**Metal-cased micro steering servo for a 1/30 scale rock crawler**

**Who and why**
- Owners of 1/30 crawlers want more steering force than the stock servo gives.
- We sell through hobby dealers. They want a drop-in part with a visible metal finish, whose gears they can reach with hand tools.
- Volume: 1,500 a year.

**Performance at 6 V**
- 0.127 N m stall torque, 0.05 s per 60°, 180° of travel.
- Free play at the output: 2° at most.
- Arms in use are 6 mm and longer.
- Wheels jam against rocks; a jam must not burn the servo out.

**Fit**
- Drops from above into a chassis plate with two M1.4 screws, 10 mm apart.
- The plate's opening is 15.4 × 9.2 mm, centred between the screws, its near long edge 2.35 mm from their line.
- The output axis stands upright, 6.95 mm from the line of the screws, and 1.7 mm in from one screw toward the other.
- Width over the mounting points: 14.5 mm at most. Height without the spline: 24 mm at most.
- Output: 3.9 mm spline with 25 teeth, and an M1.6 screw for the servo saver.
- Mass without the lead: 9 to 12 g. Weight over the front axle helps grip.

**Electrical**
- Supply of 5 to 6 V from the receiver, 1.5 A at most.
- Command pulses of 0.5 to 2.5 ms; JR-type three-way plug, 2.54 mm pitch.
- The receiver sits below the plate, up to 100 mm away.

**Environment**
- Dry dust and grit. No water.

**Shop**
- A small precision shop with lathes, mills, presses and printers. Suppliers do moulding, casting, sheet work, gear cutting, heat treatment, plating, rubber, electronics and standard parts.

**Design reasoning**

## What the brief fixes

The opening fixes the plan. I take a case of 15.2 × 9.0 mm, which leaves 0.1 mm on each side. A 6 mm arm at 0.127 N m pushes with 0.127 / 0.006 = 21 N, across a shaft that stands out of the top. The speed asks for 200 rpm. Small coreless motors run near 50,000 rpm, so the ratio is about 250:1.

## Motor upright, gears above, electronics below the output

A motor lying down would take 12 mm of the length and need a crown gear to turn the corner. Upright, a 6 × 12 mm motor fits at one end with its axis parallel to the output, and every gear is a plain spur gear. The position sensor and the board use the space beside it.

The case then splits into three layers. The middle case has a deck that carries the motor, the gear pins and the lower output bearing. The cover closes the gears and has the mounting ears. The bottom case closes the electronics. With only two layers, the deck would lie deep inside one of them, and its bores would be hard to reach.

## Five stages in nine millimetres

The finest hob at our gear cutter is module 0.3. Four stages would need about 4:1 each, which is 24 teeth against six leaves. That mesh needs some 4.3 mm between centres. With the main pin and the motor pushed to opposite long walls, they are about 3.8 mm apart. A finer module would fit, but it can't be cut there.

So there are five stages: 14/6, 22/6, 23/7, 22/8 and 22/7, or 243:1. A small first wheel stands on a side pin in the front corner. The other gears alternate between a main pin and the output axis, 4.30 mm apart. The largest wheel is 6.86 mm across, in a 7.02 mm bore. Wheels pass each other at 0.25 mm.

Five coarse stages lose a lot. I reckon with 47% efficiency at the worst, still to be tested. The motor must then give 127 / (243 × 0.47) = 1.11 mN m. A 4.8 ohm winding draws 6 / 4.8 = 1.25 A and stalls at 1.25 mN m; behind the bridge, both are about 1.2.

## Teeth that carry 42 N

The last wheel has a base radius of 2.99 mm, so its teeth press with 127 / 2.99 = 42 N. Over a face of 1.75 mm that is about 1,700 MPa at the pitch point, and an estimated 2,200 MPa at the worst point. Tempered steel would not last, so these gears are 16MnCr5, turned, hobbed and case-hardened. The motor pinion sees only 1.5 N and stays tempered 42CrMo4.

Each compound gear is a thin wheel on a pinion whose leaves are turned down as a spline. The leaves carry the torque, and retaining compound keeps the wheel on. This lets a hob cut both pieces freely; in one piece, the wheel would stand in the hob's way.

Teeth are cut 0.01 mm thin to limit play. The first wheel's are 0.03 mm thin, because the motor's bore is milled from below and the pin holes are drilled from above.

## An output in three materials

The head of the shaft is free-cutting brass, so a comb can shape the spline in a few strokes that end in a 3.4 mm neck. Torsion in the neck, less the screw hole, is only about 17 MPa.

Below the wheel the shaft must shrink to 1.28 mm, because the third gear runs round it. The arm and the last mesh together put up to 26 N on the lower bearing, 3.2 mm below the shaft's end. That makes 83 N mm and about 400 MPa, or some 630 MPa at the 0.2 N m that fresh grease may allow. Brass would bend, so a hardened O1 stem is pressed into the shaft. It runs in a phosphor bronze bush in the deck.

Under the boss sits a 4 × 7 × 2 mm ball bearing. It takes some 61 N at 0.127 N m and 96 N at 0.2 N m, against a static rating of about 115 N.

The output wheel is pressed on two flats, and its hub lies under the bearing's inner ring. This fit keeps the shaft in when an arm is pulled off.

## A heavy cover on a light case

The cover holds about 550 mm³ of metal: 4.7 g in brass, 1.5 g in aluminium. An all-aluminium servo would weigh about 7 g, below the range, so the cover is brass, polished and chrome plated. The lower layers are 6061-T6, anodised black.

All three are milled from bar on two sides. At 1,500 a year a casting die is hard to justify, and the walls beside the motor are only 0.30 to 0.34 mm thick. Milling asks for round inner corners and bores that open to one side.

A 7.0 mm spigot on the deck centres the cover. A lip with 0.03 mm of play centres the bottom case. A 1.6 mm window in the motor end shows the can, whose face closes the gearbox there.

## Three screws, since the motor fills the fourth corner

Two M1 × 12 screws go down from a ledge at the output end into the bottom case. At the motor end the gear house fills the top, so an M1 × 16 screw comes up from below into the cover.

## Sensing, board and lead

A bought 6 mm potentiometer sits under the deck, with its rotor pushed on a flat of the stem. A lug clocks its body. Its track covers 330°, well over the travel.

The FR4 board lies below it in a rebate of the middle case, with the controller and a 1.7 A bridge. After half a second of stall the controller cuts the duty to a quarter. If the pulses are fast enough to keep the current smooth, the winding then takes about 0.3² × 4.8 = 0.4 W instead of 6.9 W. Before a reversal the controller must short the winding through the bridge until the output turns at less than 20 rpm, a tenth of its full speed; this isn't among its functions yet. The braking current will be at most 6 / 4.8 = 1.25 A, and none of it comes from the receiver.

A lead out of the side would catch on the plate as the servo drops in, so the lead leaves through the floor. It has three 28 AWG cores, 115 mm long, in a flanged rubber grommet. A foam pad under the motor keeps its terminals off the metal.

## Assembly and service

- Press the bush into the deck, ream its bore back to 1.30 mm, wash out the chips and gauge it. Then press in both pins, and bond the motor in from below with its pinion on.
- Drop in the gears from fastest to slowest, then the output, and grease them. The bush has a cup that holds the third gear until the stem comes.
- Lower the cover with its bearing.
- Turn the output to neutral, then push on and bond the potentiometer.
- Thread the lead through the grommet and the bottom case, solder it and the board, close the bottom, and drive the screws.

For service, three screws free the cover, and the bearing slips off the shaft with it. The gears are then in reach with nothing unsoldered.

## Check against the brief

- **Opening:** met, 15.2 × 9.0 mm in 15.4 × 9.2 mm.
- **Width and height:** met, 12.85 mm over the ears (14.5 allowed) and 21.45 mm to the top of the boss (24 allowed).
- **Screws, output position, spline and plug:** met, as given.
- **Mass:** met, 10.3 g against 9 to 12 g.
- **Stall torque:** to be tested. 1.2 × 243 × 0.47 gives 0.137 N m, a margin of only 8%.
- **Speed:** to be tested. 52,000 / 243 = 214 rpm leaves 7% for drag.
- **Travel and pulses:** met by the controller. There is no mechanical stop, so a fault can drive the linkage too far. This stays open: the output needs a stop, or the buyer must say whether the linkage has its own.
- **Supply:** met; even 5 V leaves 1.7 V above the controller's 3.3 V rail.
- **Current:** met at stall, about 1.2 A of the 1.5 A allowed. In a reversal straight from full speed, the motor's own voltage would add to the supply's for a short peak of up to 2 × 6 / 4.8 = 2.5 A. That misses the limit until the controller gets the braking described above, to a tenth of that speed, which would leave (6 + 0.6) / 4.8 = 1.4 A. This peak is only 8% under the limit, and is to be tested.
- **Free play:** to be tested; estimated at 1.3°.
- **6 mm arm:** met in static strength, even at 0.2 N m: 630 MPa in the stem, where hardened O1 yields at some 1,500 MPa, and 96 of 115 N on the upper bearing. Fatigue of the stem where it enters the shaft isn't shown, and has to be worked out before release.
- **Jammed wheel:** to be tested for heat, once the winding's rise from the first half second, 6.9 × 0.5 = 3.5 J, is worked out.
- **Lead:** met; about 108 of its 115 mm lie outside the case, for a distance of up to 100 mm.
- **Dust:** to be tested. The 0.15 mm gap round the spline has no seal, and the window is open. If grit gets in, the boss needs a seal and the window a cover.
- **Finish and access to the gears:** met.

Other weak spots: with fresh grease the servo may reach 0.2 N m, which raises tooth pressure by a quarter. Even 2,200 MPa is above the endurance limit of case-hardened steel, about 1,500 MPa, so the teeth's life at stall must be worked out. The brass spline will wear sooner than steel. The bush has only 0.02 mm of play, and pressing it in closes its bore, so it is reamed back to size and gauged afterwards.

design.py (build123d, millimetres) builds the pieces and their assembly, and ends with product, the parts list, where each made piece names the folder of its shop programs. Its other words: bodies: what moves as one, the first standing still; joins: how the copies of a body hold; joints: a tree, each at 0 in the pose drawn; couples: gears, screws, belts and cables; cables: drawn only; order: each copy with the way it comes from, and how far; show: about six seconds of the product at work; stands: false if it is held, hung or bolted down; mounted: what a wall, door or bench holds; part_of: the larger machine; yearly: how many are made in a year; spec: the ratings, loads, sizes and flows of such a product; drives: what moves each axis; tools: tool points with their payload; tolerances: datums, sizes and fits that matter, by piece. Part 1 of 2:

FILE: design.py
"""Metal-cased micro steering servo for a 1/30 scale rock crawler: 180 degrees, 0.127 N m, 0.05 s per 60 degrees at 6 V."""

import math
from functools import cache

from build123d import *


# The case pieces share one origin, the lower front corner at the output end; all heights count from it.
LENGTH, WIDTH, OVER_EARS, HEIGHT = 15.2, 9.0, 12.85, 21.45
SEAM, DECK = 7.5, 13.8  # tops of the bottom case and of the middle case
CORNER_R, SEAM_BREAK, FOOT_CHAMFER = 0.3, 0.1, 0.25
OUTPUT = Vector(4.3, WIDTH / 2)
MOTOR = Vector(11.85, 5.65)

# Top cover
EAR_FOOT, LEDGE, EAR_TOP, ROOF, TIER = 14.3, 17.4, 18.5, 20.4, 20.95
LOWER_TIER, UPPER_TIER = (4.1, 1.7, 4.6), (3.5, 1.0, 4.3)  # the teardrop boss: radius round the output, radius and reach of its tip
BOSS_BEARING, TIER_BREAK, BOSS_CHAMFER, ROOF_CHAMFER = 5, 0.15, 0.4, 0.85
HOUSE_X, HOUSE_Y = 2.0, 7.95
RUN_OUT_R, FRONT_RUN_OUT = 1.9, 7.0  # the roof's long chamfers end in a cone
REAR_RUN_OUT = 9.1  # the cutter must stay clear of the boss
EAR_PITCH, EAR_R, EAR_ROOT_R, WEB_Y = 10.0, 1.4, 1.05, 10.0
EAR_HOLE = 1.5  # ISO 273 fine clearance for M1.4 chassis screws
EARS = [Vector(LENGTH / 2 + side * EAR_PITCH / 2, OVER_EARS - EAR_R) for side in (-1, 1)]
HEAD_ROOM, POCKET_R = 0.95, 0.8
SHAFT_HOLE = 4.2

# Case screws, M1: two from the ledge into the bottom case, one from below into the cover
SCREW_D, SCREW_PITCH, SCREW_CLEAR, SCREW_HEAD_D, SCREW_HEAD_H, SCREW_INSET = 1.0, 0.25, 1.1, 1.6, 0.6, 0.9
TOP_SCREWS = [Vector(SCREW_INSET, SCREW_INSET), Vector(SCREW_INSET, WIDTH - SCREW_INSET)]
BOTTOM_SCREW = Vector(LENGTH - SCREW_INSET, SCREW_INSET)
TOP_SCREW_L, BOTTOM_SCREW_L, TOP_TAP_DEPTH, BOTTOM_TAP_DEPTH, TAP_ROOM = 12, 16, 2.8, 3.5, 0.5
NOTCH_X, NOTCH_Y, NOTCH_H, NOTCH_R = 13.3, 2.3, 0.75, 0.8

# Window over the motor; it ends at the can, whose face closes the gearbox
SLOT_Y, SLOT_W, SLOT_Z = 6.45, 1.6, (0.55, 13.15)
SLOT_DEPTH = 1.5

# Gear train, 14/6 x 22/6 x 23/7 x 22/8 x 22/7 = 243 : 1, greased
# Module 0.3 is the finest hob; it takes five stages where 0.13 to 0.2 would do with four
# Contact ratios are 1.16 to 1.34, and 1.06 or more with the centres 0.035 apart by play and tolerance.
# At 0.127 N m the last three meshes press their flanks with 1500, 1800 and 2200 MPa, and a quarter more at the 0.2 N m that fresh grease allows; case-hardened, they yield at 3500.
MODULE, PRESSURE_ANGLE, BACKLASH, ROOT_ROUND = 0.3, 25, 0.01, 0.07
FIRST_BACKLASH = 0.03  # the first wheel has thinner teeth, since the bonded motor stands less exactly than the pins
# teeth, profile shift, tip diameter; pinion n drives wheel n + 1; 0 is on the motor and 5 on the output shaft
PINIONS = {0: (6, 0.5, 2.57), 1: (6, 0.6, 2.6), 2: (7, 0.5, 2.89), 3: (8, 0.45, 3.18), 4: (7, 0.45, 2.87)}
WHEELS = {1: (14, -0.6, 4.49), 2: (22, -1.05, 6.59), 3: (23, -1.1, 6.8), 4: (22, -1.05, 6.55), 5: (22, -0.63, 6.86)}
SEATS = {6: (2.1, 1.7), 7: (2.35, 2.0), 8: (2.65, 2.25)}  # by the pinion's teeth: its leaves turned down as a spline for the wheel, and the wheel's bore
SEAT_PRESS, TOOTH_END = 0.01, 0.1
SEAT_CHAMFER = 0.1  # at the mouth of each wheel's hole; it clears the radius at the shoulder of the seat
SEAT_BAND, SOCKET_BAND, BORE_BAND = [-0.02, 0], [0, 0.024], [0, 0.016]  # limits after hardening: a pinion's seat, its wheel's hole, and its bore
# Wheels pass each other at 0.25; the gears stand on their hubs and have END_FLOAT under the cover.
WHEEL_Z = {1: (13.65, 14.05), 2: (14.3, 14.7), 3: (14.95, 15.45), 4: (15.7, 16.4), 5: (16.65, 18.4)}
PINION_Z = {0: (13.45, 14.05), 1: (13.55, 16.55), 2: (14.2, 15.6), 3: (13.9, 16.65), 4: (15.6, 18.5)}
HUB_D, END_FLOAT = {1: 1.43, 2: 1.5, 3: 1.9, 4: 1.5}, 0.1
FIRST_LEAF_TOP = 14.95  # above it the first pinion is a plain sleeve, which the fourth wheel passes
PIN_D, PIN_PRESS, PIN_SLIP, PIN_RUN = 0.8, 0.79, 0.81, 0.82  # the pins, and their reamed holes in deck, cover and pinions
MOTOR_PRESS = 0.78  # the motor pinion's reamed bore, for a shaft that is ground up to 0.01 under size
PIN_ROOM, PIN_MOUTH = 0.2, 1.05  # the room past their tips, and the lead-in of the cover's holes
MAIN_PIN_Z, SIDE_PIN_Z = (13.3, 19.3), (12.75, 17.75)  # each stands on the floor of its hole
MAIN_PIN_BEARING = 10  # the main pin stands under the tip of the boss, so many degrees toward the ear side


def involute(angle):
    return math.tan(angle) - angle


def centre_distance(stage):
    """Between pinion stage and the wheel that it drives."""
    (z1, x1, _), (z2, x2, _), alpha = PINIONS[stage], WHEELS[stage + 1], math.radians(PRESSURE_ANGLE)
    wanted, working = involute(alpha) + 2 * (x1 + x2) * math.tan(alpha) / (z1 + z2), alpha
    for _ in range(8):
        working -= (involute(working) - wanted) / math.tan(working) ** 2
    return MODULE * (z1 + z2) / 2 * math.cos(alpha) / math.cos(working)


def polar(radius, degrees):
    return Vector(radius, 0).rotate(Axis.Z, degrees)


def direction(start, end):
    return math.degrees(math.atan2(end.Y - start.Y, end.X - start.X))


def root_d(gear):
    return MODULE * (gear[0] - 2.5 + 2 * gear[1])


MAIN_PIN = OUTPUT + polar(centre_distance(3), MAIN_PIN_BEARING)
SPAN = (MOTOR - MAIN_PIN).length
SPREAD = math.degrees(math.acos((SPAN**2 + centre_distance(1) ** 2 - centre_distance(0) ** 2) / (2 * SPAN * centre_distance(1))))
SIDE_PIN = MAIN_PIN + polar(centre_distance(1), direction(MAIN_PIN, MOTOR) - SPREAD)
AXES = {0: MOTOR, 1: SIDE_PIN, 2: MAIN_PIN, 3: OUTPUT, 4: MAIN_PIN, 5: OUTPUT}

SPLINE_TEETH, SPLINE_D, SPLINE_ROOT_D, SPLINE_LAND, SPLINE_TOP = 25, 3.9, 3.5, 0.12, 24.3
NECK_D, NECK_Z = 3.4, (20.95, 21.35)  # the spline runs out in a neck inside the cover's hole
SPLINE_LEAD, COUNTERSINK_D, HORN_THREAD, HORN_PITCH, HORN_DEPTH, HORN_DRILL_DEPTH = (0.35, 0.45), 2.3, 1.6, 0.35, 3.2, 3.9
WHEEL_SEAT_D, WHEEL_FLATS, WHEEL_LEAD, SHOULDER_D = 3.2, 2.6, 0.15, 4.6  # the output wheel's bore with two flats, and its hub under the inner ring
WHEEL_PRESS = 0.015  # on the round of its seat; this fit keeps the shaft in when a horn is pulled off
BEARING_BORE, BEARING_D, BEARING_W, BEARING_Z = 4.0, 7.0, 2.0, PINION_Z[4][1] + END_FLOAT  # MR74
SHOULDER_Z = BEARING_Z - END_FLOAT
JOURNAL_D, JOURNAL_LEAD, BEARING_SEAT_D = 3.99, 0.2, 6.99  # g6 and N7: the bearing stays in the cover and slips off the shaft
BEARING_RELIEF_D, BEARING_RELIEF = 6.1, 0.12
STEM_D, STEM_BORE, STEM_PRESS, STEM_LEAD, STEM_Z = 1.28, 1.3, 1.26, 0.2, (11.2, 18.8)  # the stem, its running bores and its hole in the shaft
STEM_FLAT, STEM_FLAT_L = 0.4, 1.7  # the flat that turns the potentiometer: from the axis, and its length
BUSH_D, BUSH_PRESS, BUSH_L, BUSH_LEAD, BUSH_FLANGE_D, BUSH_RECESS_D = 2.6, 0.03, 0.8, 0.15, 3.2, 3.3
CUP_D = 2.0  # the bush's cup holds the third gear's hub until the stem comes

# Rooms in the cover
GEAR_BORE, MAIN_ROOM_R, SIDE_ROOM_R, PINION_ROOM_R, BORE_LEAD = 7.02, 3.4, 2.32, 1.6, 0.1
GEAR_CEILING, SIDE_CEILING = PINION_Z[1][1] + END_FLOAT, 14.4
ATTIC, ATTIC_SIZE, ATTIC_CEILING = Vector(12.6, 5.55), (4.0, 3.7), 19.7  # the hollow over the motor
PILOT_D, PILOT_TOP, PIN_BOSS_R = 7.0, PINION_Z[2][0], 1.2  # the middle case's spigot in the cover

# Motor, potentiometer and board
MOTOR_D, MOTOR_CAN_L, MOTOR_CAP_H, MOTOR_FACE = 6.0, 11.7, 0.1, 12.75
MOTOR_BORE, MOTOR_ROOM_D = 6.02, 6.1  # the middle case centres the motor; the bottom case stays clear of it
MOTOR_POSITION = 0.04  # the zone of that bore's axis, which sets the centres of the first mesh
MOTOR_SHAFT_D, MOTOR_SHAFT_L, MOTOR_HOLE = PIN_D, PINION_Z[0][1] - MOTOR_FACE, 3.0  # the pinion is pressed flush with the shaft's end
TAG_W, TAG_T, TAG_REACH, TAG_Y = 0.6, 0.1, 3.7, (-0.6, 0.6)
POT_D, POT_H, POT_TOP, POT_BORE, POT_ROTOR_D, POT_PIN_D = 6.0, 2.2, 12.9, 6.05, 2.4, 0.4
POT_KEY, POT_KEY_W, POT_NOTCH_W = Vector(0, POT_D / 2), 1.5, 1.55  # a half-round lug clocks it in its seat
POT_GRIP = 0.02  # the rotor's socket is so much tighter than the stem, round and on the flat
POT_PINS = [polar(2.7, degrees) for degrees in (230, 255, 280)]  # from the output axis
WALL, SHELF_WALL, ROOM_END, ROOM_R, FLOOR = 0.4, 0.85, 8.6, 1.05, 0.9
LIP_PLAY, LIP_W, LIP_LEAD = 0.03, 0.28, 0.1  # the lip's outside and its rebate for the board, from the wall of the bottom case
BOARD_LEDGE, BOARD_LEDGE_R = 0.25, 1.8  # the board lies on four corners, clear of its pads
BOSS_R, WING_X = 0.85, 12.7  # metal left round the top screws; how far the bottom case is hollow in front of the motor
BOARD_T, BOARD_Z, BOARD_PLAY, ROOM_TOP = 0.8, 7.0, 0.05, 11.6
SHELF_Z = BOARD_Z - 0.1  # the board is soldered in its rebate; a thick one does not hold the seam open
WIRE_HOLE = 0.6
MOTOR_PADS = [Vector(7.5, MOTOR.Y + y) for y in TAG_Y]
PAD_T, PAD_TAB, PAD_TAB_R, WELL_FLOOR = 0.8, 4.0, 1.55, 0.45  # the motor squeezes its foam pad by a third

# Lead: a flat ribbon of three 28 AWG cores, 115 long, wound in three turns, with a JR-type plug (2.54 pitch)
CORE_D, LEAD_EXIT, EXIT_W = 1.15, Vector(1.9, WIDTH / 2), 1.8
RECESS_W, RECESS_H, FLANGE_W, GROMMET_H = 2.4, 0.35, 2.9, 1.9  # the grommet's flanges: flush outside, and inside on the floor
GROMMET_SQUEEZE = 0.16  # a fifth of its wall
LEAD_PADS = [Vector(1.5, LEAD_EXIT.Y + k * CORE_D) for k in (-1, 0, 1)]  # signal, plus, ground
COIL_START, COIL_AXIS, COIL_R, COIL_PITCH, COIL_TURNS = Vector(-6.4, -1.05, 0.7), Vector(0.12, -0.68, -0.72).normalized(), 4.45, 6.25, 3
PLUG_PITCH, PLUG_L, PLUG_NOSE, PLUG_COLLAR, PLUG_COLLAR_L = 2.54, 15.0, (7.5, 2.4), (8.0, 2.9), 5.4
PLUG_CELL, PLUG_MOUTH, CONTACT_Z = 1.6, 1.0, (2.5, 14.2)
PLUG_AT, PLUG_TURN = (-6.1, -14.6, -17.9), (69, 11, -53)
LIFT = 21.9

UP = (Align.CENTER, Align.CENTER, Align.MIN)


def level(z):
    return Plane.XY.offset(z)


def teardrop(big, big_r, small, small_r):
    """Two circles and the tangents between them."""
    along = direction(big, small)
    swing = math.degrees(math.acos((big_r - small_r) / (small - big).length))
    a, b, c, d = big + polar(big_r, along + swing), big + polar(big_r, along - swing), small + polar(small_r, along - swing), small + polar(small_r, along + swing)
    return Face(Wire([Edge.make_three_point_arc(a, big - polar(big_r, along), b), Edge.make_line(b, c), Edge.make_three_point_arc(c, small + polar(small_r, along), d), Edge.make_line(d, a)]))


def gear_outline(gear, tip_d=None, bottom_d=None, thinning=BACKLASH):
    """Involute teeth, the first one on +x."""
    teeth, shift, full_d = gear
    alpha = math.radians(PRESSURE_ANGLE)
    base, tip, root = MODULE * teeth / 2 * math.cos(alpha), (tip_d or full_d) / 2, (bottom_d or root_d(gear)) / 2
    foot = root if bottom_d else root + ROOT_ROUND
    start = max(base, foot)

    def flank(radius, middle, side):
        half = (math.pi / 2 + 2 * shift * math.tan(alpha) - thinning / MODULE) / teeth + involute(alpha) - involute(math.acos(base / max(radius, start)))
        return polar(radius, middle + side * math.degrees(half))

    radii, step, edges = [start + (tip - start) * t for t in (0, 0.15, 0.5, 1)], 360 / teeth, []
    for k in range(teeth):
        at = k * step
        edges.append(Edge.make_spline([flank(r, at, -1) for r in radii]))
        edges.append(Edge.make_three_point_arc(flank(tip, at, -1), polar(tip, at), flank(tip, at, 1)))
        edges.append(Edge.make_spline([flank(r, at, 1) for r in radii[::-1]]))
        if foot < base:
            edges.append(Edge.make_line(flank(start, at, 1), flank(foot, at, 1)))
        edges.append(Edge.make_three_point_arc(flank(foot, at, 1), polar(root, at + step / 2), flank(foot, at + step, -1)))
        if foot < base:
            edges.append(Edge.make_line(flank(foot, at + step, -1), flank(start, at + step, -1)))
    return Face(Wire(edges))


def wheel_backlash(n):
    """How much thinner than their full form the teeth of wheel n are cut."""
    return FIRST_BACKLASH if n == 1 else BACKLASH


def wheel_socket(n):
    """The hole of wheel n, a little tighter than its seat."""
    if n == 5:
        with BuildSketch() as socket:
            Circle(WHEEL_SEAT_D / 2)
            Rectangle(WHEEL_FLATS, 2 * WHEEL_SEAT_D, mode=Mode.INTERSECT)
        return socket.sketch.face()
    seat_d, bore = SEATS[PINIONS[n][0]]
    return gear_outline(PINIONS[n], seat_d - SEAT_PRESS, bore, BACKLASH + SEAT_PRESS / 2)


def wheel_mouth(n):
    """Radius of the countersink in the upper face of wheel n."""
    return (WHEEL_SEAT_D if n == 5 else SEATS[PINIONS[n][0]][0]) / 2 + SEAT_CHAMFER


def spline_groove(k):
    """Corners of one groove of the output spline."""
    at, half = k * 360 / SPLINE_TEETH, 180 / SPLINE_TEETH - math.degrees(SPLINE_LAND / SPLINE_D)
    root = polar(SPLINE_ROOT_D / 2, at)
    return [root + (polar(SPLINE_D / 2, at - half) - root) * 1.28, root, root + (polar(SPLINE_D / 2, at + half) - root) * 1.28]


def case_plan():
    with BuildSketch() as plan:
        with Locations((LENGTH / 2, WIDTH / 2)):
            RectangleRounded(LENGTH, WIDTH, CORNER_R)
    return plan.sketch


def cover_plan():
    """The case's outline with the two ears, which taper from its corners, and the web between them."""
    spread, reach = EARS[0].X, EARS[0].Y - WIDTH
    taper = math.degrees(math.acos(EAR_R / math.hypot(spread, reach)) - math.atan2(reach, spread))
    with BuildSketch() as plan:
        Rectangle(LENGTH, WIDTH, align=Align.MIN)
        with Locations((spread, 0)):
            Rectangle(EAR_PITCH, WEB_Y, align=Align.MIN)
        for ear in EARS:
            Polygon((ear.X - spread, WIDTH), (ear.X + spread, WIDTH), ear + polar(EAR_R, taper), ear + polar(EAR_R, 180 - taper), align=None)
            with Locations(ear):
                Circle(EAR_R)
        fillet([v for v in plan.vertices() if abs(v.Y - WEB_Y) < 0.01], EAR_ROOT_R)
        fillet(plan.vertices().group_by(Axis.Y)[0], CORNER_R)
    return plan.sketch


def boss_plan(tier):
    radius, tip_r, reach = tier
    return teardrop(OUTPUT, radius, OUTPUT + polar(reach, BOSS_BEARING), tip_r)


def house_plan():
    with BuildSketch() as plan:
        Polygon((HOUSE_X, 0), (LENGTH, 0), (LENGTH, HOUSE_Y), (OUTPUT.X, HOUSE_Y), (OUTPUT.X, OUTPUT.Y), (HOUSE_X, OUTPUT.Y), align=None)
        fillet([v for v in plan.vertices() if v.X > LENGTH - 0.01 and v.Y < 0.01], CORNER_R)
        add(boss_plan(LOWER_TIER))
    return plan.sketch


def slot(start, end, width):
    return teardrop(start, width / 2, end, width / 2)


def head_pockets():
    """Room for the heads of the top screws; each pocket takes a narrow facet off the barrel."""
    front, rear = TOP_SCREWS
    toward = (OUTPUT - front).normalized()
    touch, slope = front + toward * HEAD_ROOM, toward.X / toward.Y
    with BuildSketch() as plan:
        Polygon((-1, -1), (HOUSE_X, -1), (HOUSE_X, touch.Y - slope * (HOUSE_X - touch.X)), (-1, touch.Y + slope * (touch.X + 1)), align=None)
        fillet(plan.vertices().group_by(Axis.X)[-1].sort_by(Axis.Y)[-1], POCKET_R)
        add(slot(rear, rear + polar(3, direction(rear, OUTPUT) - 90), 2 * HEAD_ROOM))
    return plan.sketch


def ledge_plan():
    """The step for the top screws, before the barrel is set on it."""
    rear = TOP_SCREWS[1]
    with BuildSketch() as plan:
        Polygon((-1, -1), (HOUSE_X, -1), (HOUSE_X, OUTPUT.Y), (rear.X, rear.Y), (-1, rear.Y), align=None)
    return plan.sketch


def gear_room():
    """Round the stack on the main pin, the side pinion and the motor pinion."""
    with BuildSketch() as plan:
        with Locations(MAIN_PIN):
            Circle(MAIN_ROOM_R)
        add(slot(SIDE_PIN, MOTOR, 2 * PINION_ROOM_R))
    return plan.sketch


def attic_plan():
    with BuildSketch() as plan:
        with Locations(ATTIC):
            RectangleRounded(*ATTIC_SIZE, PINION_ROOM_R)
    return plan.sketch


def pilot_plan():
    with BuildSketch() as plan:
        with Locations(OUTPUT):
            Circle(PILOT_D / 2)
        add(slot(OUTPUT, MAIN_PIN, 2 * PIN_BOSS_R))
        fillet([v for v in plan.vertices() if abs((Vector(v) - OUTPUT).length - PILOT_D / 2) < 0.01 and v.X > OUTPUT.X and abs(v.Y - OUTPUT.Y) > 0.3], POCKET_R)
    return plan.sketch


def room_corners(inset, sides, ledge=0):
    """The electronics' room, its corners cut off round the top screws: inset from the bottom case's pocket, with long walls that are sides thick."""
    front, rear = TOP_SCREWS
    cut, x0, y0, y1 = (BOSS_R + inset + ledge) * math.sqrt(2), WALL + inset, sides + inset, WIDTH - sides - inset
    low, high = front.X + front.Y + cut, rear.Y - rear.X - cut
    return [(ROOM_END - inset, y1), (y1 - high, y1), (x0, x0 + high), (x0, low - x0), (low - y0, y0), (ROOM_END - inset, y0)]


def room_plan(inset=0):
    with BuildSketch() as plan:
        Polygon(*room_corners(inset, WALL), align=None)
        fillet(plan.vertices(), ROOM_R)
    return plan.sketch


def upper_room():
    """Over the board, whose four corners find a ledge."""
    with BuildSketch() as plan:
        Polygon(*room_corners(LIP_W, WALL, BOARD_LEDGE), align=None)
        fillet(plan.vertices().group_by(Axis.X)[-1], BOARD_LEDGE_R)
        fillet([v for v in plan.vertices() if v.X < OUTPUT.X], ROOM_R)
    return plan.sketch


def well_plan(centre=MOTOR):
    """Round the motor's foot and its terminals."""
    return teardrop(centre, MOTOR_ROOM_D / 2, centre - Vector(PAD_TAB, 0), PAD_TAB_R)


def lower_room():
    """Under the board's shelves, open to the motor."""
    corners = room_corners(0, SHELF_WALL)
    with BuildSketch() as plan:
        Polygon((MOTOR.X, corners[0][1]), *corners[1:5], (WING_X, SHELF_WALL), (WING_X, MOTOR.Y), align=None)
        fillet([v for v in plan.vertices() if v.X < MOTOR.X - 1 or v.Y < SHELF_WALL + 0.01], ROOM_R)
        add(well_plan())
    return plan.sketch


def pot_notch():
    return slot(OUTPUT, OUTPUT + POT_KEY, POT_NOTCH_W)


def window_plan():
    return slot(Vector(LENGTH - SLOT_DEPTH + SLOT_W / 2, SLOT_Y), Vector(LENGTH + SLOT_W, SLOT_Y), SLOT_W)


def notch_plan():
    with BuildSketch() as plan:
        Polygon((NOTCH_X, -1), (LENGTH + 1, -1), (LENGTH + 1, NOTCH_Y), (NOTCH_X, NOTCH_Y), align=None)
        fillet(plan.vertices().group_by(Axis.X)[0].sort_by(Axis.Y)[-1], NOTCH_R)
    return plan.sketch


def exit_plan(width, centre=LEAD_EXIT):
    return slot(centre - Vector(0, CORE_D), centre + Vector(0, CORE_D), width)


def outer_edges(part, z):
    return max((f for f in part.faces().filter_by(Plane.XY) if abs(f.center().Z - z) < 0.001), key=lambda f: f.area).outer_wire().edges()


def bore(at, diameter, start, end):
    """A flat-ended round hole, to be subtracted."""
    return Solid.make_cylinder(diameter / 2, abs(end - start), Plane((at.X, at.Y, min(start, end))))


def roof_chamfer(start, y, inward):
    """What the chamfer along one long side of the roof takes away."""
    axis = y - inward * (RUN_OUT_R - ROOF_CHAMFER)
    with BuildPart() as cut:
        with BuildSketch(Plane.YZ.offset(start)):
            Polygon((axis, ROOF - RUN_OUT_R), (axis + RUN_OUT_R, ROOF), (axis - RUN_OUT_R, ROOF), align=None)
        extrude(amount=LENGTH)
        with Locations((start, axis, ROOF - RUN_OUT_R)):
            Cone(0, RUN_OUT_R, RUN_OUT_R, align=UP)
    return cut.part


@cache
def make_top_cover():
    with BuildPart() as cover:
        with BuildSketch(level(DECK)):
            add(case_plan())
        extrude(amount=EAR_FOOT - DECK)
        chamfer(outer_edges(cover, DECK), SEAM_BREAK)
        with BuildSketch(level(EAR_FOOT)):
            add(cover_plan())
        extrude(amount=EAR_TOP - EAR_FOOT)
        with BuildSketch(level(LEDGE)):
            add(ledge_plan())
        extrude(amount=EAR_TOP - LEDGE, mode=Mode.SUBTRACT)
        # gear house with its chamfered roof
        with BuildSketch(level(LEDGE)):
            add(house_plan())
        extrude(amount=ROOF - LEDGE)
        add([roof_chamfer(FRONT_RUN_OUT, 0, 1), roof_chamfer(REAR_RUN_OUT, HOUSE_Y, -1)], mode=Mode.SUBTRACT)
        with BuildSketch(Plane.XZ):
            Polygon((LENGTH - ROOF_CHAMFER, ROOF), (LENGTH, ROOF - ROOF_CHAMFER), (LENGTH, ROOF), align=None)
        extrude(amount=-WIDTH, mode=Mode.SUBTRACT)
        # boss in two tiers
        with BuildSketch(level(ROOF)):
            add(boss_plan(LOWER_TIER))
        extrude(amount=TIER - ROOF)
        chamfer(outer_edges(cover, TIER), TIER_BREAK)
        with BuildSketch(level(TIER)):
            add(boss_plan(UPPER_TIER))
        extrude(amount=HEIGHT - TIER)
        chamfer(outer_edges(cover, HEIGHT), BOSS_CHAMFER)
        with BuildSketch(level(LEDGE)):
            add(head_pockets())
        extrude(amount=HEIGHT - LEDGE, mode=Mode.SUBTRACT)
        # rooms for the gears, and the bearing's seat
        with BuildSketch(level(DECK)):
            add(gear_room())
        extrude(amount=GEAR_CEILING - DECK, mode=Mode.SUBTRACT)
        with BuildSketch(level(DECK)):
            add(attic_plan())
        extrude(amount=ATTIC_CEILING - DECK, mode=Mode.SUBTRACT)
        seat = BEARING_Z + BEARING_W
        add([bore(SIDE_PIN, 2 * SIDE_ROOM_R, DECK, SIDE_CEILING), bore(MAIN_PIN, 2 * PINION_ROOM_R, DECK, BEARING_Z), bore(OUTPUT, GEAR_BORE, DECK, BEARING_Z)], mode=Mode.SUBTRACT)
        add([bore(OUTPUT, BEARING_SEAT_D, DECK, seat), bore(OUTPUT, BEARING_RELIEF_D, DECK, seat + BEARING_RELIEF), bore(OUTPUT, SHAFT_HOLE, DECK, HEIGHT)], mode=Mode.SUBTRACT)
        with Locations((OUTPUT.X, OUTPUT.Y, DECK)):
            Cone(GEAR_BORE / 2 + BORE_LEAD, GEAR_BORE / 2 - BORE_LEAD, 2 * BORE_LEAD, align=UP, mode=Mode.SUBTRACT)
        # pin holes, screw holes and ear holes
        add([bore(MAIN_PIN, PIN_SLIP, DECK, MAIN_PIN_Z[1] + PIN_ROOM), bore(SIDE_PIN, PIN_SLIP, DECK, SIDE_PIN_Z[1] + PIN_ROOM), bore(BOTTOM_SCREW, SCREW_D, DECK, DECK + BOTTOM_TAP_DEPTH)], mode=Mode.SUBTRACT)
        with Locations(MAIN_PIN + Vector(0, 0, BEARING_Z), SIDE_PIN + Vector(0, 0, GEAR_CEILING)):
            Cone(PIN_MOUTH / 2, 0, PIN_MOUTH / 2, align=UP, mode=Mode.SUBTRACT)
        with Locations(level(LEDGE)), Locations(*TOP_SCREWS):
            Hole(SCREW_CLEAR / 2, LEDGE - DECK)
        with Locations(level(EAR_TOP)), Locations(*EARS):
            CounterSinkHole(EAR_HOLE / 2, EAR_HOLE / 2 + SEAM_BREAK, EAR_TOP - DECK, 90)
    return cover.part


@cache
def make_middle_case():
    with BuildPart() as case:
        with BuildSketch(level(SEAM)):
            add(case_plan())
        extrude(amount=DECK - SEAM)
        chamfer(outer_edges(case, SEAM) + outer_edges(case, DECK), SEAM_BREAK)
        # spigot in the cover; lip in the bottom case, with the board's rebate
        with BuildSketch(level(DECK)):
            add(pilot_plan())
        extrude(amount=PILOT_TOP - DECK)
        chamfer(outer_edges(case, PILOT_TOP), SEAM_BREAK)
        with BuildSketch(level(SEAM)):
            add(room_plan(LIP_PLAY))
        extrude(amount=BOARD_Z - SEAM)
        chamfer(outer_edges(case, BOARD_Z), LIP_LEAD)
        # rooms of board, potentiometer and motor, and the window
        for plan, z in ((room_plan(LIP_W), BOARD_Z + BOARD_T), (upper_room(), ROOM_TOP), (pot_notch(), POT_TOP), (window_plan(), SLOT_Z[1])):
            with BuildSketch(level(BOARD_Z)):
                add(plan)
            extrude(amount=z - BOARD_Z, mode=Mode.SUBTRACT)
        add([bore(OUTPUT, POT_BORE, SEAM, POT_TOP), bore(MOTOR, MOTOR_BORE, SEAM, MOTOR_FACE)], mode=Mode.SUBTRACT)
        # in the deck: the first wheel's pocket, and the holes of bush, pins and screws
        add([bore(SIDE_PIN, 2 * SIDE_ROOM_R, PINION_Z[1][0], DECK), bore(OUTPUT, BUSH_RECESS_D, DECK, PILOT_TOP)], mode=Mode.SUBTRACT)
        with Locations(level(PILOT_TOP)):
            for at, diameter in ((OUTPUT, BUSH_D), (MOTOR, MOTOR_HOLE), *((screw, SCREW_CLEAR) for screw in (*TOP_SCREWS, BOTTOM_SCREW))):
                with Locations(at):
                    Hole(diameter / 2, PILOT_TOP - SEAM)
        add([bore(MAIN_PIN, PIN_PRESS, MAIN_PIN_Z[0], PILOT_TOP), bore(SIDE_PIN, PIN_PRESS, SIDE_PIN_Z[0], DECK)], mode=Mode.SUBTRACT)
    return case.part


@cache
def make_bottom_case():
    with BuildPart() as case:
        with BuildSketch():
            add(case_plan())
        extrude(amount=SEAM)
        chamfer(outer_edges(case, SEAM), SEAM_BREAK)
        chamfer(outer_edges(case, 0), FOOT_CHAMFER)
        for plan, z in ((lower_room(), FLOOR), (well_plan(), WELL_FLOOR), (room_plan(), SHELF_Z), (window_plan(), SLOT_Z[0]), (exit_plan(EXIT_W), 0)):
            with BuildSketch(level(z)):
                add(plan)
            extrude(amount=SEAM - z, mode=Mode.SUBTRACT)
        for plan, z in ((notch_plan(), NOTCH_H), (exit_plan(RECESS_W), RECESS_H)):
            with BuildSketch():
                add(plan)
            extrude(amount=z, mode=Mode.SUBTRACT)
        with Locations(level(SEAM)):
            with Locations(BOTTOM_SCREW):
                Hole(SCREW_CLEAR / 2)
            with Locations(*TOP_SCREWS):
                Hole(SCREW_D / 2, TOP_TAP_DEPTH)
    return case.part


def output_profile():
    """Radius and height along the outside of the output shaft, from its head down, without the neck; its origin is the wheel's underside."""
    z0, seat = WHEEL_Z[5][0], (WHEEL_SEAT_D + WHEEL_PRESS) / 2
    points = [(SPLINE_D / 2 - SPLINE_LEAD[0], SPLINE_TOP), (SPLINE_D / 2, SPLINE_TOP - SPLINE_LEAD[1]), (SPLINE_D / 2, NECK_Z[0]), (JOURNAL_D / 2, NECK_Z[0] - JOURNAL_LEAD),
              (JOURNAL_D / 2, SHOULDER_Z), (seat, SHOULDER_Z), (seat, z0 + WHEEL_LEAD), (seat - WHEEL_LEAD, z0)]
    return [(r, z - z0) for r, z in points]


@cache
def make_output_shaft():
    z0, profile = WHEEL_Z[5][0], output_profile()
    top = profile[0][1]
    with BuildPart() as shaft:
        with BuildSketch(Plane.XZ):
            Polygon((0, top), *profile, (0, 0), align=None)
            with Locations((NECK_D / 2, NECK_Z[0] - z0)):
                Rectangle(SPLINE_D, NECK_Z[1] - NECK_Z[0], align=Align.MIN, mode=Mode.SUBTRACT)
        revolve(axis=Axis.Z)
        with PolarLocations((WHEEL_FLATS + SEAT_PRESS) / 2, 2):
            Box(WHEEL_SEAT_D, WHEEL_SEAT_D, SHOULDER_Z - z0, align=(Align.MIN, Align.CENTER, Align.MIN), mode=Mode.SUBTRACT)
        with BuildSketch(level(NECK_Z[1] - z0)):
            with PolarLocations(0, SPLINE_TEETH):
                Polygon(*spline_groove(0), align=None)
        extrude(amount=SPLINE_TOP - NECK_Z[1], mode=Mode.SUBTRACT)
        with Locations(level(top)):
            CounterSinkHole(HORN_THREAD / 2, COUNTERSINK_D / 2, HORN_DEPTH, 90)  # M1.6 for the servo saver's screw
        with Locations(-Plane.XY):
            Hole(STEM_PRESS / 2, STEM_Z[1] - z0)
    return shaft.part


@cache
def make_output_stem():
    """Carries the third gear, runs in the deck's bush, and turns the potentiometer; 0.127 N m on a 6 mm horn bends it with 390 MPa"""
    with BuildPart() as stem:
        Cylinder(STEM_D / 2, STEM_Z[1] - STEM_Z[0], align=UP)
        chamfer(stem.edges().filter_by(GeomType.CIRCLE), STEM_LEAD)
        with Locations((STEM_FLAT, 0, 0)):
            Box(STEM_BORE, STEM_BORE, STEM_FLAT_L, align=(Align.MIN, Align.CENTER, Align.MIN), mode=Mode.SUBTRACT)
    return stem.part


def pinion_profile(n):
    """Radius and height along the blank of pinion n, from its foot up: thrust hub, seat of the wheel and leaves; and from there back to the upper hub."""
    (z0, z1), tip = PINION_Z[n], PINIONS[n][2] / 2
    if n == 0:
        return [(tip - TOOTH_END, 0), (tip, TOOTH_END)], [(tip, z1 - z0 - TOOTH_END), (tip - TOOTH_END, z1 - z0)]
    (low, high), seat, hub, end = WHEEL_Z[n], SEATS[PINIONS[n][0]][0] / 2, HUB_D[n] / 2, FIRST_LEAF_TOP if n == 1 else z1
    rising = [(hub, z0), (hub, low), (seat - TOOTH_END, low), (seat, low + TOOTH_END), (seat, high), (tip, high)]
    falling = [(tip, end - TOOTH_END), (hub, end), *[(hub, z1)] * (end < z1)]
    return [(r, z - z0) for r, z in rising], [(r, z - z0) for r, z in falling]


def pinion_bore(n):
    """Its diameter, and the height of the end with the lead-in: the stem comes from above, the pins and the motor's shaft from below."""
    return {0: (MOTOR_PRESS, 0), 3: (STEM_BORE, PINION_Z[3][1] - PINION_Z[3][0])}.get(n, (PIN_RUN, 0))


@cache
def make_pinion(n):
    (rising, falling), (diameter, mouth) = pinion_profile(n), pinion_bore(n)
    leaf_top, length = falling[1][1], falling[-1][1]
    with BuildPart() as pinion:
        with BuildSketch(Plane.XZ):
            Polygon((0, 0), *rising, *falling, (0, length), align=None)
        revolve(axis=Axis.Z)
        extrude(gear_outline(PINIONS[n], PINIONS[n][2] + 0.01), length, dir=(0, 0, 1), mode=Mode.INTERSECT)
        if leaf_top < length:
            with Locations(level(leaf_top)):
                Cylinder(HUB_D[n] / 2, length - leaf_top, align=UP)
        with Locations(level(mouth) if mouth else -Plane.XY):
            CounterSinkHole(diameter / 2, diameter / 2 + BORE_LEAD, counter_sink_angle=90)
    return pinion.part


@cache
def make_wheel(n):
    face, mouth = WHEEL_Z[n][1] - WHEEL_Z[n][0], wheel_mouth(n)
    with BuildPart() as wheel:
        with BuildSketch():
            add(gear_outline(WHEELS[n], thinning=wheel_backlash(n)))
            add(wheel_socket(n), mode=Mode.SUBTRACT)
        extrude(amount=face)
        with Locations(level(face - mouth)):
            Cone(0, mouth, mouth, align=UP, mode=Mode.SUBTRACT)
    return wheel.part


def make_motor_pinion():
    return make_pinion(0)


def make_pinion_1():
    return make_pinion(1)


def make_pinion_2():
    return make_pinion(2)


def make_pinion_3():
    return make_pinion(3)


def make_pinion_4():
    return make_pinion(4)


def make_wheel_1():
    return make_wheel(1)


def make_wheel_2():
    return make_wheel(2)


def make_wheel_3():
    return make_wheel(3)


def make_wheel_4():
    return make_wheel(4)


def make_output_wheel():
    """Pressed on the flats of the output shaft, against its shoulder"""
    (z0, z1), mouth = WHEEL_Z[5], wheel_mouth(5)
    with BuildPart() as wheel:
        extrude(gear_outline(WHEELS[5]), z1 - z0, dir=(0, 0, 1))
        Cylinder(SHOULDER_D / 2, SHOULDER_Z - z0, align=UP)
        extrude(wheel_socket(5), SHOULDER_Z - z0, dir=(0, 0, 1), mode=Mode.SUBTRACT)
        with Locations(level(SHOULDER_Z - z0 - mouth)):
            Cone(0, mouth, mouth, align=UP, mode=Mode.SUBTRACT)
    return wheel.part


def make_deck_bush():
    """Lower bearing of the output; the third gear stands in its cup"""
    flange = PILOT_TOP - DECK
    with BuildPart() as bush:
        Cylinder((BUSH_D + BUSH_PRESS) / 2, BUSH_L, align=UP)
        chamfer(outer_edges(bush, 0), BUSH_LEAD)
        with Locations(level(BUSH_L)):
            Cylinder(BUSH_FLANGE_D / 2, flange, align=UP)
        with Locations(level(BUSH_L + flange)):
            CounterSinkHole(CUP_D / 2, CUP_D / 2 + BORE_LEAD, PILOT_TOP - PINION_Z[3][0], 90)
        Hole(STEM_BORE / 2)
    return bush.part


def make_board():
    with BuildPart() as board:
        with BuildSketch():
            add(room_plan(LIP_W + BOARD_PLAY))
            with Locations(*LEAD_PADS, *MOTOR_PADS, *(OUTPUT + pin for pin in POT_PINS)):
                Circle(WIRE_HOLE / 2, mode=Mode.SUBTRACT)
        extrude(amount=BOARD_T)
    return board.part


def make_motor_pad():
    """Closes the foot of the window, and keeps the motor's terminals off the floor"""
    with BuildPart() as pad:
        extrude(well_plan(Vector(0, 0)), PAD_T, dir=(0, 0, 1))
    return pad.part


# Bought pieces


def make_pin(length):
    with BuildPart() as pin:
        Cylinder(PIN_D / 2, length, align=UP)
        chamfer(pin.edges().filter_by(GeomType.CIRCLE), 0.08)
    return pin.part


def make_ring(inner_d, outer_d, height, edge=0):
    with BuildPart() as ring:
        Cylinder(outer_d / 2, height, align=UP)
        Hole(inner_d / 2)
        if edge:
            chamfer(ring.edges().filter_by(GeomType.CIRCLE), edge)
    return ring.part


def make_bearing_outer():
    with BuildPart() as ring:
        add(make_ring(BEARING_D - 0.8, BEARING_D, BEARING_W, 0.08))
        with Locations(level(0.2)):
            add(make_ring(BEARING_BORE + 0.86, BEARING_D - 0.4, BEARING_W - 0.4))  # balls and cage
    return ring.part


def make_screw(length):
    with BuildPart() as screw:
        Cylinder(SCREW_HEAD_D / 2, SCREW_HEAD_H, align=UP)
        fillet(outer_edges(screw, SCREW_HEAD_H), 0.35)
        with Locations(level(-length)):
            Cylinder(SCREW_D / 2, length, align=UP)
        chamfer(outer_edges(screw, -length), 0.12)
        for plane in (Plane.XZ, Plane.YZ):  # cross recess
            with BuildSketch(plane):
                Polygon((-0.5, SCREW_HEAD_H), (-0.15, 0.15), (0.15, 0.15), (0.5, SCREW_HEAD_H), align=None)
            extrude(amount=0.11, both=True, mode=Mode.SUBTRACT)
    return screw.part


def make_motor_can():
    with BuildPart() as can:
        with Locations(level(-MOTOR_CAN_L)):
            Cylinder(MOTOR_D / 2, MOTOR_CAN_L, align=UP)
        fillet(outer_edges(can, 0), 0.3)
        Cylinder(1.1, 0.5, align=UP)  # nose of the front bearing
        with Locations(level(-MOTOR_CAN_L)):
            Cylinder(MOTOR_D / 2 - 0.2, 1, align=UP, mode=Mode.SUBTRACT)
            with PolarLocations(MOTOR_D / 2, 3, 22):
                Box(0.6, 0.4, 0.6, mode=Mode.SUBTRACT)  # crimps
        with Locations(level(0.5)):
            Hole(MOTOR_SHAFT_D / 2 + 0.02, MOTOR_CAN_L - 1.5)
    return can.part


def make_motor_cap():
    with BuildPart() as cap:
        Cylinder(MOTOR_D / 2 - 0.2, 1 + MOTOR_CAP_H, align=UP)
    return cap.part


def make_motor_terminal():
    with BuildPart() as tag:
        with Locations((-TAG_REACH, 0, 0)):
            Box(TAG_REACH - 1.5, TAG_W, TAG_T, align=(Align.MIN, Align.CENTER, Align.MAX))
    return tag.part


def make_motor_shaft():
    with BuildPart() as shaft:
        with Locations(level(3 - MOTOR_CAN_L)):
            Cylinder(MOTOR_SHAFT_D / 2, MOTOR_SHAFT_L + MOTOR_CAN_L - 3, align=UP)
        chamfer(outer_edges(shaft, MOTOR_SHAFT_L), 0.1)
    return shaft.part


def make_potentiometer():
    with BuildPart() as pot:
        with BuildSketch():
            Circle(POT_D / 2)
            with Locations(POT_KEY):
                Circle(POT_KEY_W / 2)
        extrude(amount=POT_H)
        chamfer(outer_edges(pot, POT_H), 0.2)
        with Locations(level(POT_H)):
            Hole(POT_ROTOR_D / 2 + 0.02, POT_H - 0.2)
    return pot.part


def make_potentiometer_rotor():
    height = POT_H - 0.5
    with BuildPart() as rotor:
        with BuildSketch():
            Circle((STEM_D - POT_GRIP) / 2)
            with Locations((STEM_FLAT - POT_GRIP / 2, 0)):
                Rectangle(STEM_BORE, STEM_BORE, align=(Align.MIN, Align.CENTER), mode=Mode.SUBTRACT)
        socket = extrude(amount=height, mode=Mode.PRIVATE)
        Cylinder(POT_ROTOR_D / 2, height, align=UP)
        add(socket, mode=Mode.SUBTRACT)
        chamfer(rotor.faces().sort_by(Axis.Z)[-1].inner_wires()[0].edges(), STEM_LEAD)
    return rotor.part


def make_potentiometer_pin():
    with BuildPart() as pin:
        Cylinder(POT_PIN_D / 2, POT_TOP - POT_H - BOARD_Z + 0.5, align=UP)
    return pin.part


def make_grommet():
    """Bonded on the lead and squeezed in the exit; its flanges take a pull or a push on the lead to the floor of the case."""
    with BuildPart() as grommet:
        for width, low, high in ((RECESS_W, 0, RECESS_H), (EXIT_W + GROMMET_SQUEEZE, RECESS_H, FLOOR), (FLANGE_W, FLOOR, GROMMET_H)):
            with BuildSketch(level(low)):
                add(exit_plan(width, Vector(0, 0)))
            extrude(amount=high - low)
        with BuildSketch():
            add(exit_plan(CORE_D, Vector(0, 0)))
        extrude(amount=GROMMET_H, mode=Mode.SUBTRACT)
    return grommet.part


def make_plug_housing():
    with BuildPart() as plug:
        Box(*PLUG_NOSE, PLUG_L, align=UP)
        chamfer(plug.edges().filter_by(Axis.Z).group_by(Axis.Y)[-1], 0.3)  # these key it in the receiver
        with Locations((0, PLUG_NOSE[1] / 2)):
            Box(*PLUG_COLLAR, PLUG_COLLAR_L, align=(Align.CENTER, Align.MAX, Align.MIN))
        with GridLocations(PLUG_PITCH, 0, 3, 1):
            Box(PLUG_CELL, PLUG_CELL, CONTACT_Z[1], align=UP, mode=Mode.SUBTRACT)
            Box(PLUG_MOUTH, PLUG_MOUTH, PLUG_L, align=UP, mode=Mode.SUBTRACT)
        for wire in plug.faces().sort_by(Axis.Z)[-1].inner_wires():
            chamfer([e for e in plug.edges() if any((e.center() - w.center()).length < 0.01 for w in wire.edges())], 0.3)
    return plug.part


def make_socket_contact():
    """For a 0.64 square pin, crimped on its core."""
    length = CONTACT_Z[1] - CONTACT_Z[0]
    with BuildPart() as contact:
        with Locations(level(length - 6)):
            Box(PLUG_CELL, PLUG_CELL, 6, align=UP)
            Box(PLUG_CELL - 0.3, PLUG_CELL - 0.3, 5.85, align=UP, mode=Mode.SUBTRACT)
            Box(0.64, 0.64, 6, align=UP, mode=Mode.SUBTRACT)
        with Locations((0, -PLUG_CELL / 2, 0)):
            Box(1, 0.15, length - 6, align=(Align.CENTER, Align.MIN, Align.MIN))
        add(make_ring(CORE_D, PLUG_CELL - 0.1, 1.5))
    return contact.part


# Places


def at(point, z):
    return [point.X, point.Y, z + LIFT]

def mesh_angles():
    """How far each gear stands turned, so that its teeth lie in the gaps of the next."""
    angles = {5: 0}
    for n in range(4, -1, -1):
        line = direction(AXES[n + 1], AXES[n])
        angles[n] = line + 180 + (180 - WHEELS[n + 1][0] * (angles[n + 1] - line)) / PINIONS[n][0]
    return angles


def place(point, z, turn=0):
    return Location(at(point, z), (0, 0, turn))


TURN = mesh_angles()
CASE = place(Vector(0, 0), 0)
PLUG = CASE * Location(PLUG_AT, PLUG_TURN)
TAG_Z = MOTOR_FACE - MOTOR_CAN_L - MOTOR_CAP_H

if __name__ == "__main__":
    top_screw, terminal, pot_pin, contact = make_screw(TOP_SCREW_L), make_motor_terminal(), make_potentiometer_pin(), make_socket_contact()
    assembly = Compound(children=[
        CASE * make_middle_case(),  # Middle case-1
        CASE * make_top_cover(),  # Top cover-1
        CASE * make_bottom_case(),  # Bottom case-1
        *[place(screw, LEDGE, 20) * top_screw for screw in TOP_SCREWS],  # Top screw
        Location(at(BOTTOM_SCREW, NOTCH_H), (180, 0, 20)) * make_screw(BOTTOM_SCREW_L),  # Bottom screw-1
        place(OUTPUT, WHEEL_Z[5][0]) * make_output_shaft(),  # Output shaft-1
        place(OUTPUT, WHEEL_Z[5][0]) * make_output_wheel(),  # Output wheel-1
        place(OUTPUT, STEM_Z[0]) * make_output_stem(),  # Output stem-1
        place(OUTPUT, BEARING_Z) * make_ring(BEARING_BORE, BEARING_BORE + 0.8, BEARING_W, 0.08),  # Bearing inner ring-1
        place(OUTPUT, BEARING_Z) * make_bearing_outer(),  # Bearing outer ring-1
        place(OUTPUT, DECK - BUSH_L) * make_deck_bush(),  # Deck bush-1
        place(MAIN_PIN, MAIN_PIN_Z[0]) * make_pin(MAIN_PIN_Z[1] - MAIN_PIN_Z[0]),  # Main pin-1
        place(SIDE_PIN, SIDE_PIN_Z[0]) * make_pin(SIDE_PIN_Z[1] - SIDE_PIN_Z[0]),  # Side pin-1
        place(AXES[0], PINION_Z[0][0], TURN[0]) * make_motor_pinion(),  # Motor pinion-1
        place(AXES[1], WHEEL_Z[1][0], TURN[1]) * make_wheel_1(),  # First wheel-1
        place(AXES[1], PINION_Z[1][0], TURN[1]) * make_pinion_1(),  # First pinion-1
        place(AXES[2], WHEEL_Z[2][0], TURN[2]) * make_wheel_2(),  # Second wheel-1
        place(AXES[2], PINION_Z[2][0], TURN[2]) * make_pinion_2(),  # Second pinion-1
        place(AXES[3], WHEEL_Z[3][0], TURN[3]) * make_wheel_3(),  # Third wheel-1
        place(AXES[3], PINION_Z[3][0], TURN[3]) * make_pinion_3(),  # Third pinion-1
        place(AXES[4], WHEEL_Z[4][0], TURN[4]) * make_wheel_4(),  # Fourth wheel-1
        place(AXES[4], PINION_Z[4][0], TURN[4]) * make_pinion_4(),  # Fourth pinion-1
        place(MOTOR, MOTOR_FACE) * make_motor_can(),  # Motor can-1
        place(MOTOR, MOTOR_FACE) * make_motor_shaft(),  # Motor shaft-1
        place(MOTOR, TAG_Z) * make_motor_cap(),  # Motor cap-1
        *[place(MOTOR + Vector(0, y), TAG_Z) * terminal for y in TAG_Y],  # Motor terminal
        place(OUTPUT, POT_TOP - POT_H) * make_potentiometer(),  # Potentiometer-1
        place(OUTPUT, POT_TOP - POT_H + 0.2) * make_potentiometer_rotor(),  # Potentiometer rotor-1
        *[place(OUTPUT + pin, BOARD_Z - 0.5) * pot_pin for pin in POT_PINS],  # Potentiometer pin
        place(Vector(0, 0), BOARD_Z) * make_board(),  # Control board-1
        place(MOTOR, WELL_FLOOR) * make_motor_pad(),  # Motor pad-1
        place(LEAD_EXIT, 0) * make_grommet(),  # Grommet-1
        PLUG * make_plug_housing(),  # Plug housing-1
        *[PLUG * Pos(k * PLUG_PITCH, 0, CONTACT_Z[0]) * contact for k in (-1, 0, 1)],  # Socket contact
    ])


def lead_core(k):
    """One core of the lead (-1 signal, 0 plus, 1 ground), from its pad through the grommet and the coil to its contact."""
    down, side = Vector(0, 0, -1), Vector(0, 1, 0).cross(COIL_AXIS).normalized()
    back, exit_ = COIL_AXIS.cross(side), LEAD_EXIT + Vector(0, k * CORE_D)
    way = [(LEAD_PADS[k + 1] + Vector(0, 0, BOARD_Z), down), (exit_ + Vector(0, 0, GROMMET_H), down), (exit_, down)]
    for degrees in range(60, 360 * COIL_TURNS - 29, 30):
        sin, cos = math.sin(math.radians(degrees)), math.cos(math.radians(degrees))
        middle = COIL_START + COIL_AXIS * (COIL_PITCH * degrees / 360 - k * CORE_D)
        way.append((middle + (back * cos + side * sin) * COIL_R, (side * cos - back * sin) * COIL_R + COIL_AXIS * COIL_PITCH / math.tau))
    plug = Plane(Location(PLUG_AT, PLUG_TURN))
    way += [(plug.from_local_coords((-k * PLUG_PITCH, 0, z)), plug.z_dir) for z in (0, CONTACT_Z[0] + 1)]
    return {"d": CORE_D, "finish": "black plastic", "through": [["case", at(p, p.Z), list(d.normalized())] for p, d in way]}


def motor_wire(k, finish):
    tag = MOTOR + Vector(0.2 - TAG_REACH, TAG_Y[k])
    return {"d": 0.5, "finish": finish, "through": [["case", at(tag, TAG_Z), [0, 0, 1]], ["case", at(MOTOR_PADS[k], BOARD_Z), [0, 0, 1]]]}


def made(name, material, finish):
    return {name: {"folder": name.lower().replace(" ", "_"), "material": material, "finish": finish}}


def case_screw(length):
    return {"bought": f"precision pan head screw M1x{length}, cross recess, with thread lock", "material": "steel", "finish": "blackened steel",
            "threads": [{"male": True, "d": SCREW_D, "pitch": SCREW_PITCH, "from": [0, 0, 0], "to": [0, 0, -length]}]}


def limits(z, *rounds):
    """The bands of a turned piece's rounds at one height, each with its diameter."""
    return {"features": [{"at": [0, 0, round(z, 2)], "d": round(diameter, 3), "size": band} for diameter, band in rounds]}


def step(*copies, way=1, travel=12):
    return {"put": list(copies), "from": [0, 0, way], "travel": travel}


GEARS = {1: "First", 2: "Second", 3: "Third", 4: "Fourth"}
BODY = {0: "rotor", **{n: f"{name.lower()} gear" for n, name in GEARS.items()}, 5: "output"}
PINION = {0: "Motor pinion-1", **{n: f"{name} pinion-1" for n, name in GEARS.items()}}
WHEEL = {**{n: f"{name} wheel-1" for n, name in GEARS.items()}, 5: "Output wheel-1"}
MOTOR_OHMS = 4.8
MOTOR_UNIT = f"coreless motor 6 x 12, shaft 0.8, 6 V, 52000 rpm, {MOTOR_OHMS} ohm, 1.25 mN m and 1.25 A stalled"
POT_UNIT = "servo potentiometer 5k linear, 6 mm with key lug, 330 degrees, no end stops, push fit for a 1.3 mm D shaft"
BEARING_UNIT = "ball bearing MR74, 4 x 7 x 2"
PLUG_UNIT = "servo plug JR type, 3 sockets, 2.54 mm pitch, 3 A"
BRASS, ALUMINIUM, TEMPERED, CASE_STEEL = "brass C360", "aluminium 6061-T6", "alloy steel 42CrMo4", "case-hardening steel 16MnCr5"
MOTOR_SEAT = [MOTOR.X, MOTOR.Y, (SEAM + MOTOR_FACE) / 2]
POT_PIN_COPIES = [f"Potentiometer pin-{k}" for k in (1, 2, 3)]

product = {
    "name": "Metal-cased micro steering servo",
    "yearly": 1500,
    "pieces": {
        **made("Top cover", BRASS, "chrome"),
        **made("Middle case", ALUMINIUM, "#18181b anodised"),
        **made("Bottom case", ALUMINIUM, "#18181b anodised"),
        **made("Output shaft", BRASS, "brass"),
        **made("Output wheel", CASE_STEEL, "steel"),
        **made("Output stem", "tool steel O1", "steel"),
        **made("Deck bush", "phosphor bronze", "bronze"),
        **made("Motor pinion", TEMPERED, "steel"),
        **made("First pinion", CASE_STEEL, "steel"),
        **made("Second pinion", CASE_STEEL, "steel"),
        **made("Third pinion", CASE_STEEL, "steel"),
        **made("Fourth pinion", CASE_STEEL, "steel"),
        **made("First wheel", CASE_STEEL, "steel"),
        **made("Second wheel", CASE_STEEL, "steel"),
        **made("Third wheel", CASE_STEEL, "steel"),
        **made("Fourth wheel", CASE_STEEL, "steel"),
        **made("Control board", "FR4", "green"),
        **made("Motor pad", "foam", "black rubber"),  # closed cells, self-adhesive
        "Top screw": case_screw(TOP_SCREW_L),
        "Bottom screw": case_screw(BOTTOM_SCREW_L),
        "Main pin": {"bought": "hardened dowel pin DIN 6325, 0.8 m6 x 6", "material": "bearing steel 100Cr6", "finish": "steel"},
        "Side pin": {"bought": "hardened dowel pin DIN 6325, 0.8 m6 x 5", "material": "bearing steel 100Cr6", "finish": "steel"},
        "Bearing inner ring": {"bought": BEARING_UNIT, "material": "bearing steel 100Cr6", "finish": "steel", "grams": 0.08},
        "Bearing outer ring": {"bought": BEARING_UNIT, "material": "bearing steel 100Cr6", "finish": "steel", "grams": 0.15},
        "Motor can": {"bought": MOTOR_UNIT, "material": "steel, nickel plated", "finish": "chrome", "grams": 1.3},
        "Motor shaft": {"bought": MOTOR_UNIT, "material": "stainless steel", "finish": "steel", "grams": 0.04},
        "Motor cap": {"bought": MOTOR_UNIT, "material": "PBT-GF30", "finish": "black plastic", "grams": 0.04},
        "Motor terminal": {"bought": MOTOR_UNIT, "material": "brass C260", "finish": "brass"},
        "Potentiometer": {"bought": POT_UNIT, "material": "PBT-GF30", "finish": "#3f9b4a plastic", "grams": 0.1},
        "Potentiometer rotor": {"bought": POT_UNIT, "material": "acetal (POM)", "finish": "white plastic", "grams": 0.01},
        "Potentiometer pin": {"bought": POT_UNIT, "material": "brass C260", "finish": "tin"},
        "Grommet": {"bought": "strain relief grommet for a flat 3-core servo lead", "material": "rubber", "finish": "black rubber"},
        "Plug housing": {"bought": PLUG_UNIT, "material": "PA6", "finish": "black plastic", "grams": 0.22},
        "Socket contact": {"bought": PLUG_UNIT, "material": "phosphor bronze", "finish": "gold", "grams": 0.05},
    },
    "bodies": {
        "case": ["Middle case-1"],
        "output": ["Output shaft-1", "Output wheel-1", "Output stem-1", "Bearing inner ring-1", "Potentiometer rotor-1"],
        **{BODY[n]: [PINION[n], WHEEL[n]] for n in GEARS},
        "rotor": ["Motor shaft-1", "Motor pinion-1"],
    },
    # All five wheels are pressed on with anaerobic retaining compound, countersink first, and cure before they are greased.
    "joins": [
        *[[PINION[n], WHEEL[n], "press"] for n in GEARS],
        ["Motor pinion-1", "Motor shaft-1", "press"],
        ["Output stem-1", "Output shaft-1", "press"],
        ["Output wheel-1", "Output shaft-1", "press"],
        ["Bearing outer ring-1", "Top cover-1", "press"],
        ["Deck bush-1", "Middle case-1", "press"],
        ["Main pin-1", "Middle case-1", "press"],
        ["Side pin-1", "Middle case-1", "press"],
        ["Potentiometer rotor-1", "Output stem-1", "press"],
        ["Motor can-1", "Middle case-1", "glue"],
        ["Potentiometer-1", "Middle case-1", "glue"],
        ["Motor pad-1", "Bottom case-1", "glue"],
        ["Grommet-1", "Bottom case-1", "press"],
        *[[pin, "Control board-1", "solder"] for pin in POT_PIN_COPIES],
    ],
    "tolerances": {
        **{f"{name} pinion": limits(sum(WHEEL_Z[n]) / 2 - PINION_Z[n][0], (SEATS[PINIONS[n][0]][0], SEAT_BAND), (pinion_bore(n)[0], BORE_BAND)) for n, name in GEARS.items()},
        **{f"{name} wheel": limits(TOOTH_END, (SEATS[PINIONS[n][0]][0] - SEAT_PRESS, SOCKET_BAND)) for n, name in GEARS.items()},
        # The pin holes are gauged from the deck, the bush's seat and the motor's bore.
        "Middle case": {"datums": [[LENGTH / 2, SCREW_INSET, DECK], [OUTPUT.X - BUSH_D / 2, OUTPUT.Y, DECK - BUSH_L / 2], MOTOR_SEAT], "features": [{"at": MOTOR_SEAT, "d": MOTOR_BORE, "position": MOTOR_POSITION}]},
        "Output wheel": limits(2 * WHEEL_LEAD, (WHEEL_SEAT_D, "H6")),
        "Output shaft": limits(2 * WHEEL_LEAD, (WHEEL_SEAT_D + WHEEL_PRESS, "h6")),
    },
    "joints": [
        {"name": "output", "type": "hinge", "on": "case", "moves": "output", "at": at(OUTPUT, BEARING_Z + BEARING_W / 2), "axis": [0, 0, 1], "range": [-90, 90]},
        # The third gear runs loose on the output's stem, about the same axis as if it stood in the case
        *[{"name": BODY[n], "type": "hinge", "on": "case", "moves": BODY[n], "at": at(AXES[n], sum(PINION_Z[n]) / 2), "axis": [0, 0, 1]} for n in (4, 3, 2, 1, 0)],
    ],
    "couples": [{"follows": BODY[n], "drive": BODY[n + 1], "ratio": -WHEELS[n + 1][0] / PINIONS[n][0], "between": [PINION[n], WHEEL[n + 1]]} for n in (4, 3, 2, 1, 0)],
    # Behind the bridge the motor stalls with 1.2 mN m; x 243 x 0.47 (greased, the teeth at their worst) = 0.137 N m. 52000 rpm / 243, less the train's drag = 200 rpm
    # The rated torque is an estimate: a third of the stall torque, 0.5 W in the winding. The controller limits the range; nothing stops the shaft.
    "drives": [{"joint": "output", "by": ["Motor can-1", "Motor shaft-1"], "rated": 0.04, "peak": 0.127, "speed": 1200, "brake": False}],
    "tools": [{"on": "Output shaft-1", "at": at(OUTPUT, SPLINE_TOP), "payload_kg": 0.1}],  # an estimate: the crawler's front end
    # Rail VIN: 5 to 6 V from the receiver, 0.11 A running, 1.2 A stalled, by the lead's middle and ground cores (28 AWG, 1.4 A) to J1.
    # Rail +3V3: from the regulator U2, 5 mA, for the controller U1 and the potentiometer.
    # Motor: the H-bridge of MOSFETs Q1 to Q6 (1.7 A) by J2 and the red and the blue wire.
    # Potentiometer: its three pins stand in the board at RV1; the wiper goes to the ADC of U1, and R6 pulls it low in the track's gap, out of which U1 then drives.
    # Command: pulses of 0.5 to 2.5 ms by the lead's signal core and R1 to U1.
    # There is no brake, fan or stop button; U1 cuts the duty to a quarter after half a second of stall, and switches the bridge off when the pulses end.
    "cables": [*[lead_core(k) for k in (-1, 0, 1)], motor_wire(0, "red plastic"), motor_wire(1, "blue plastic")],
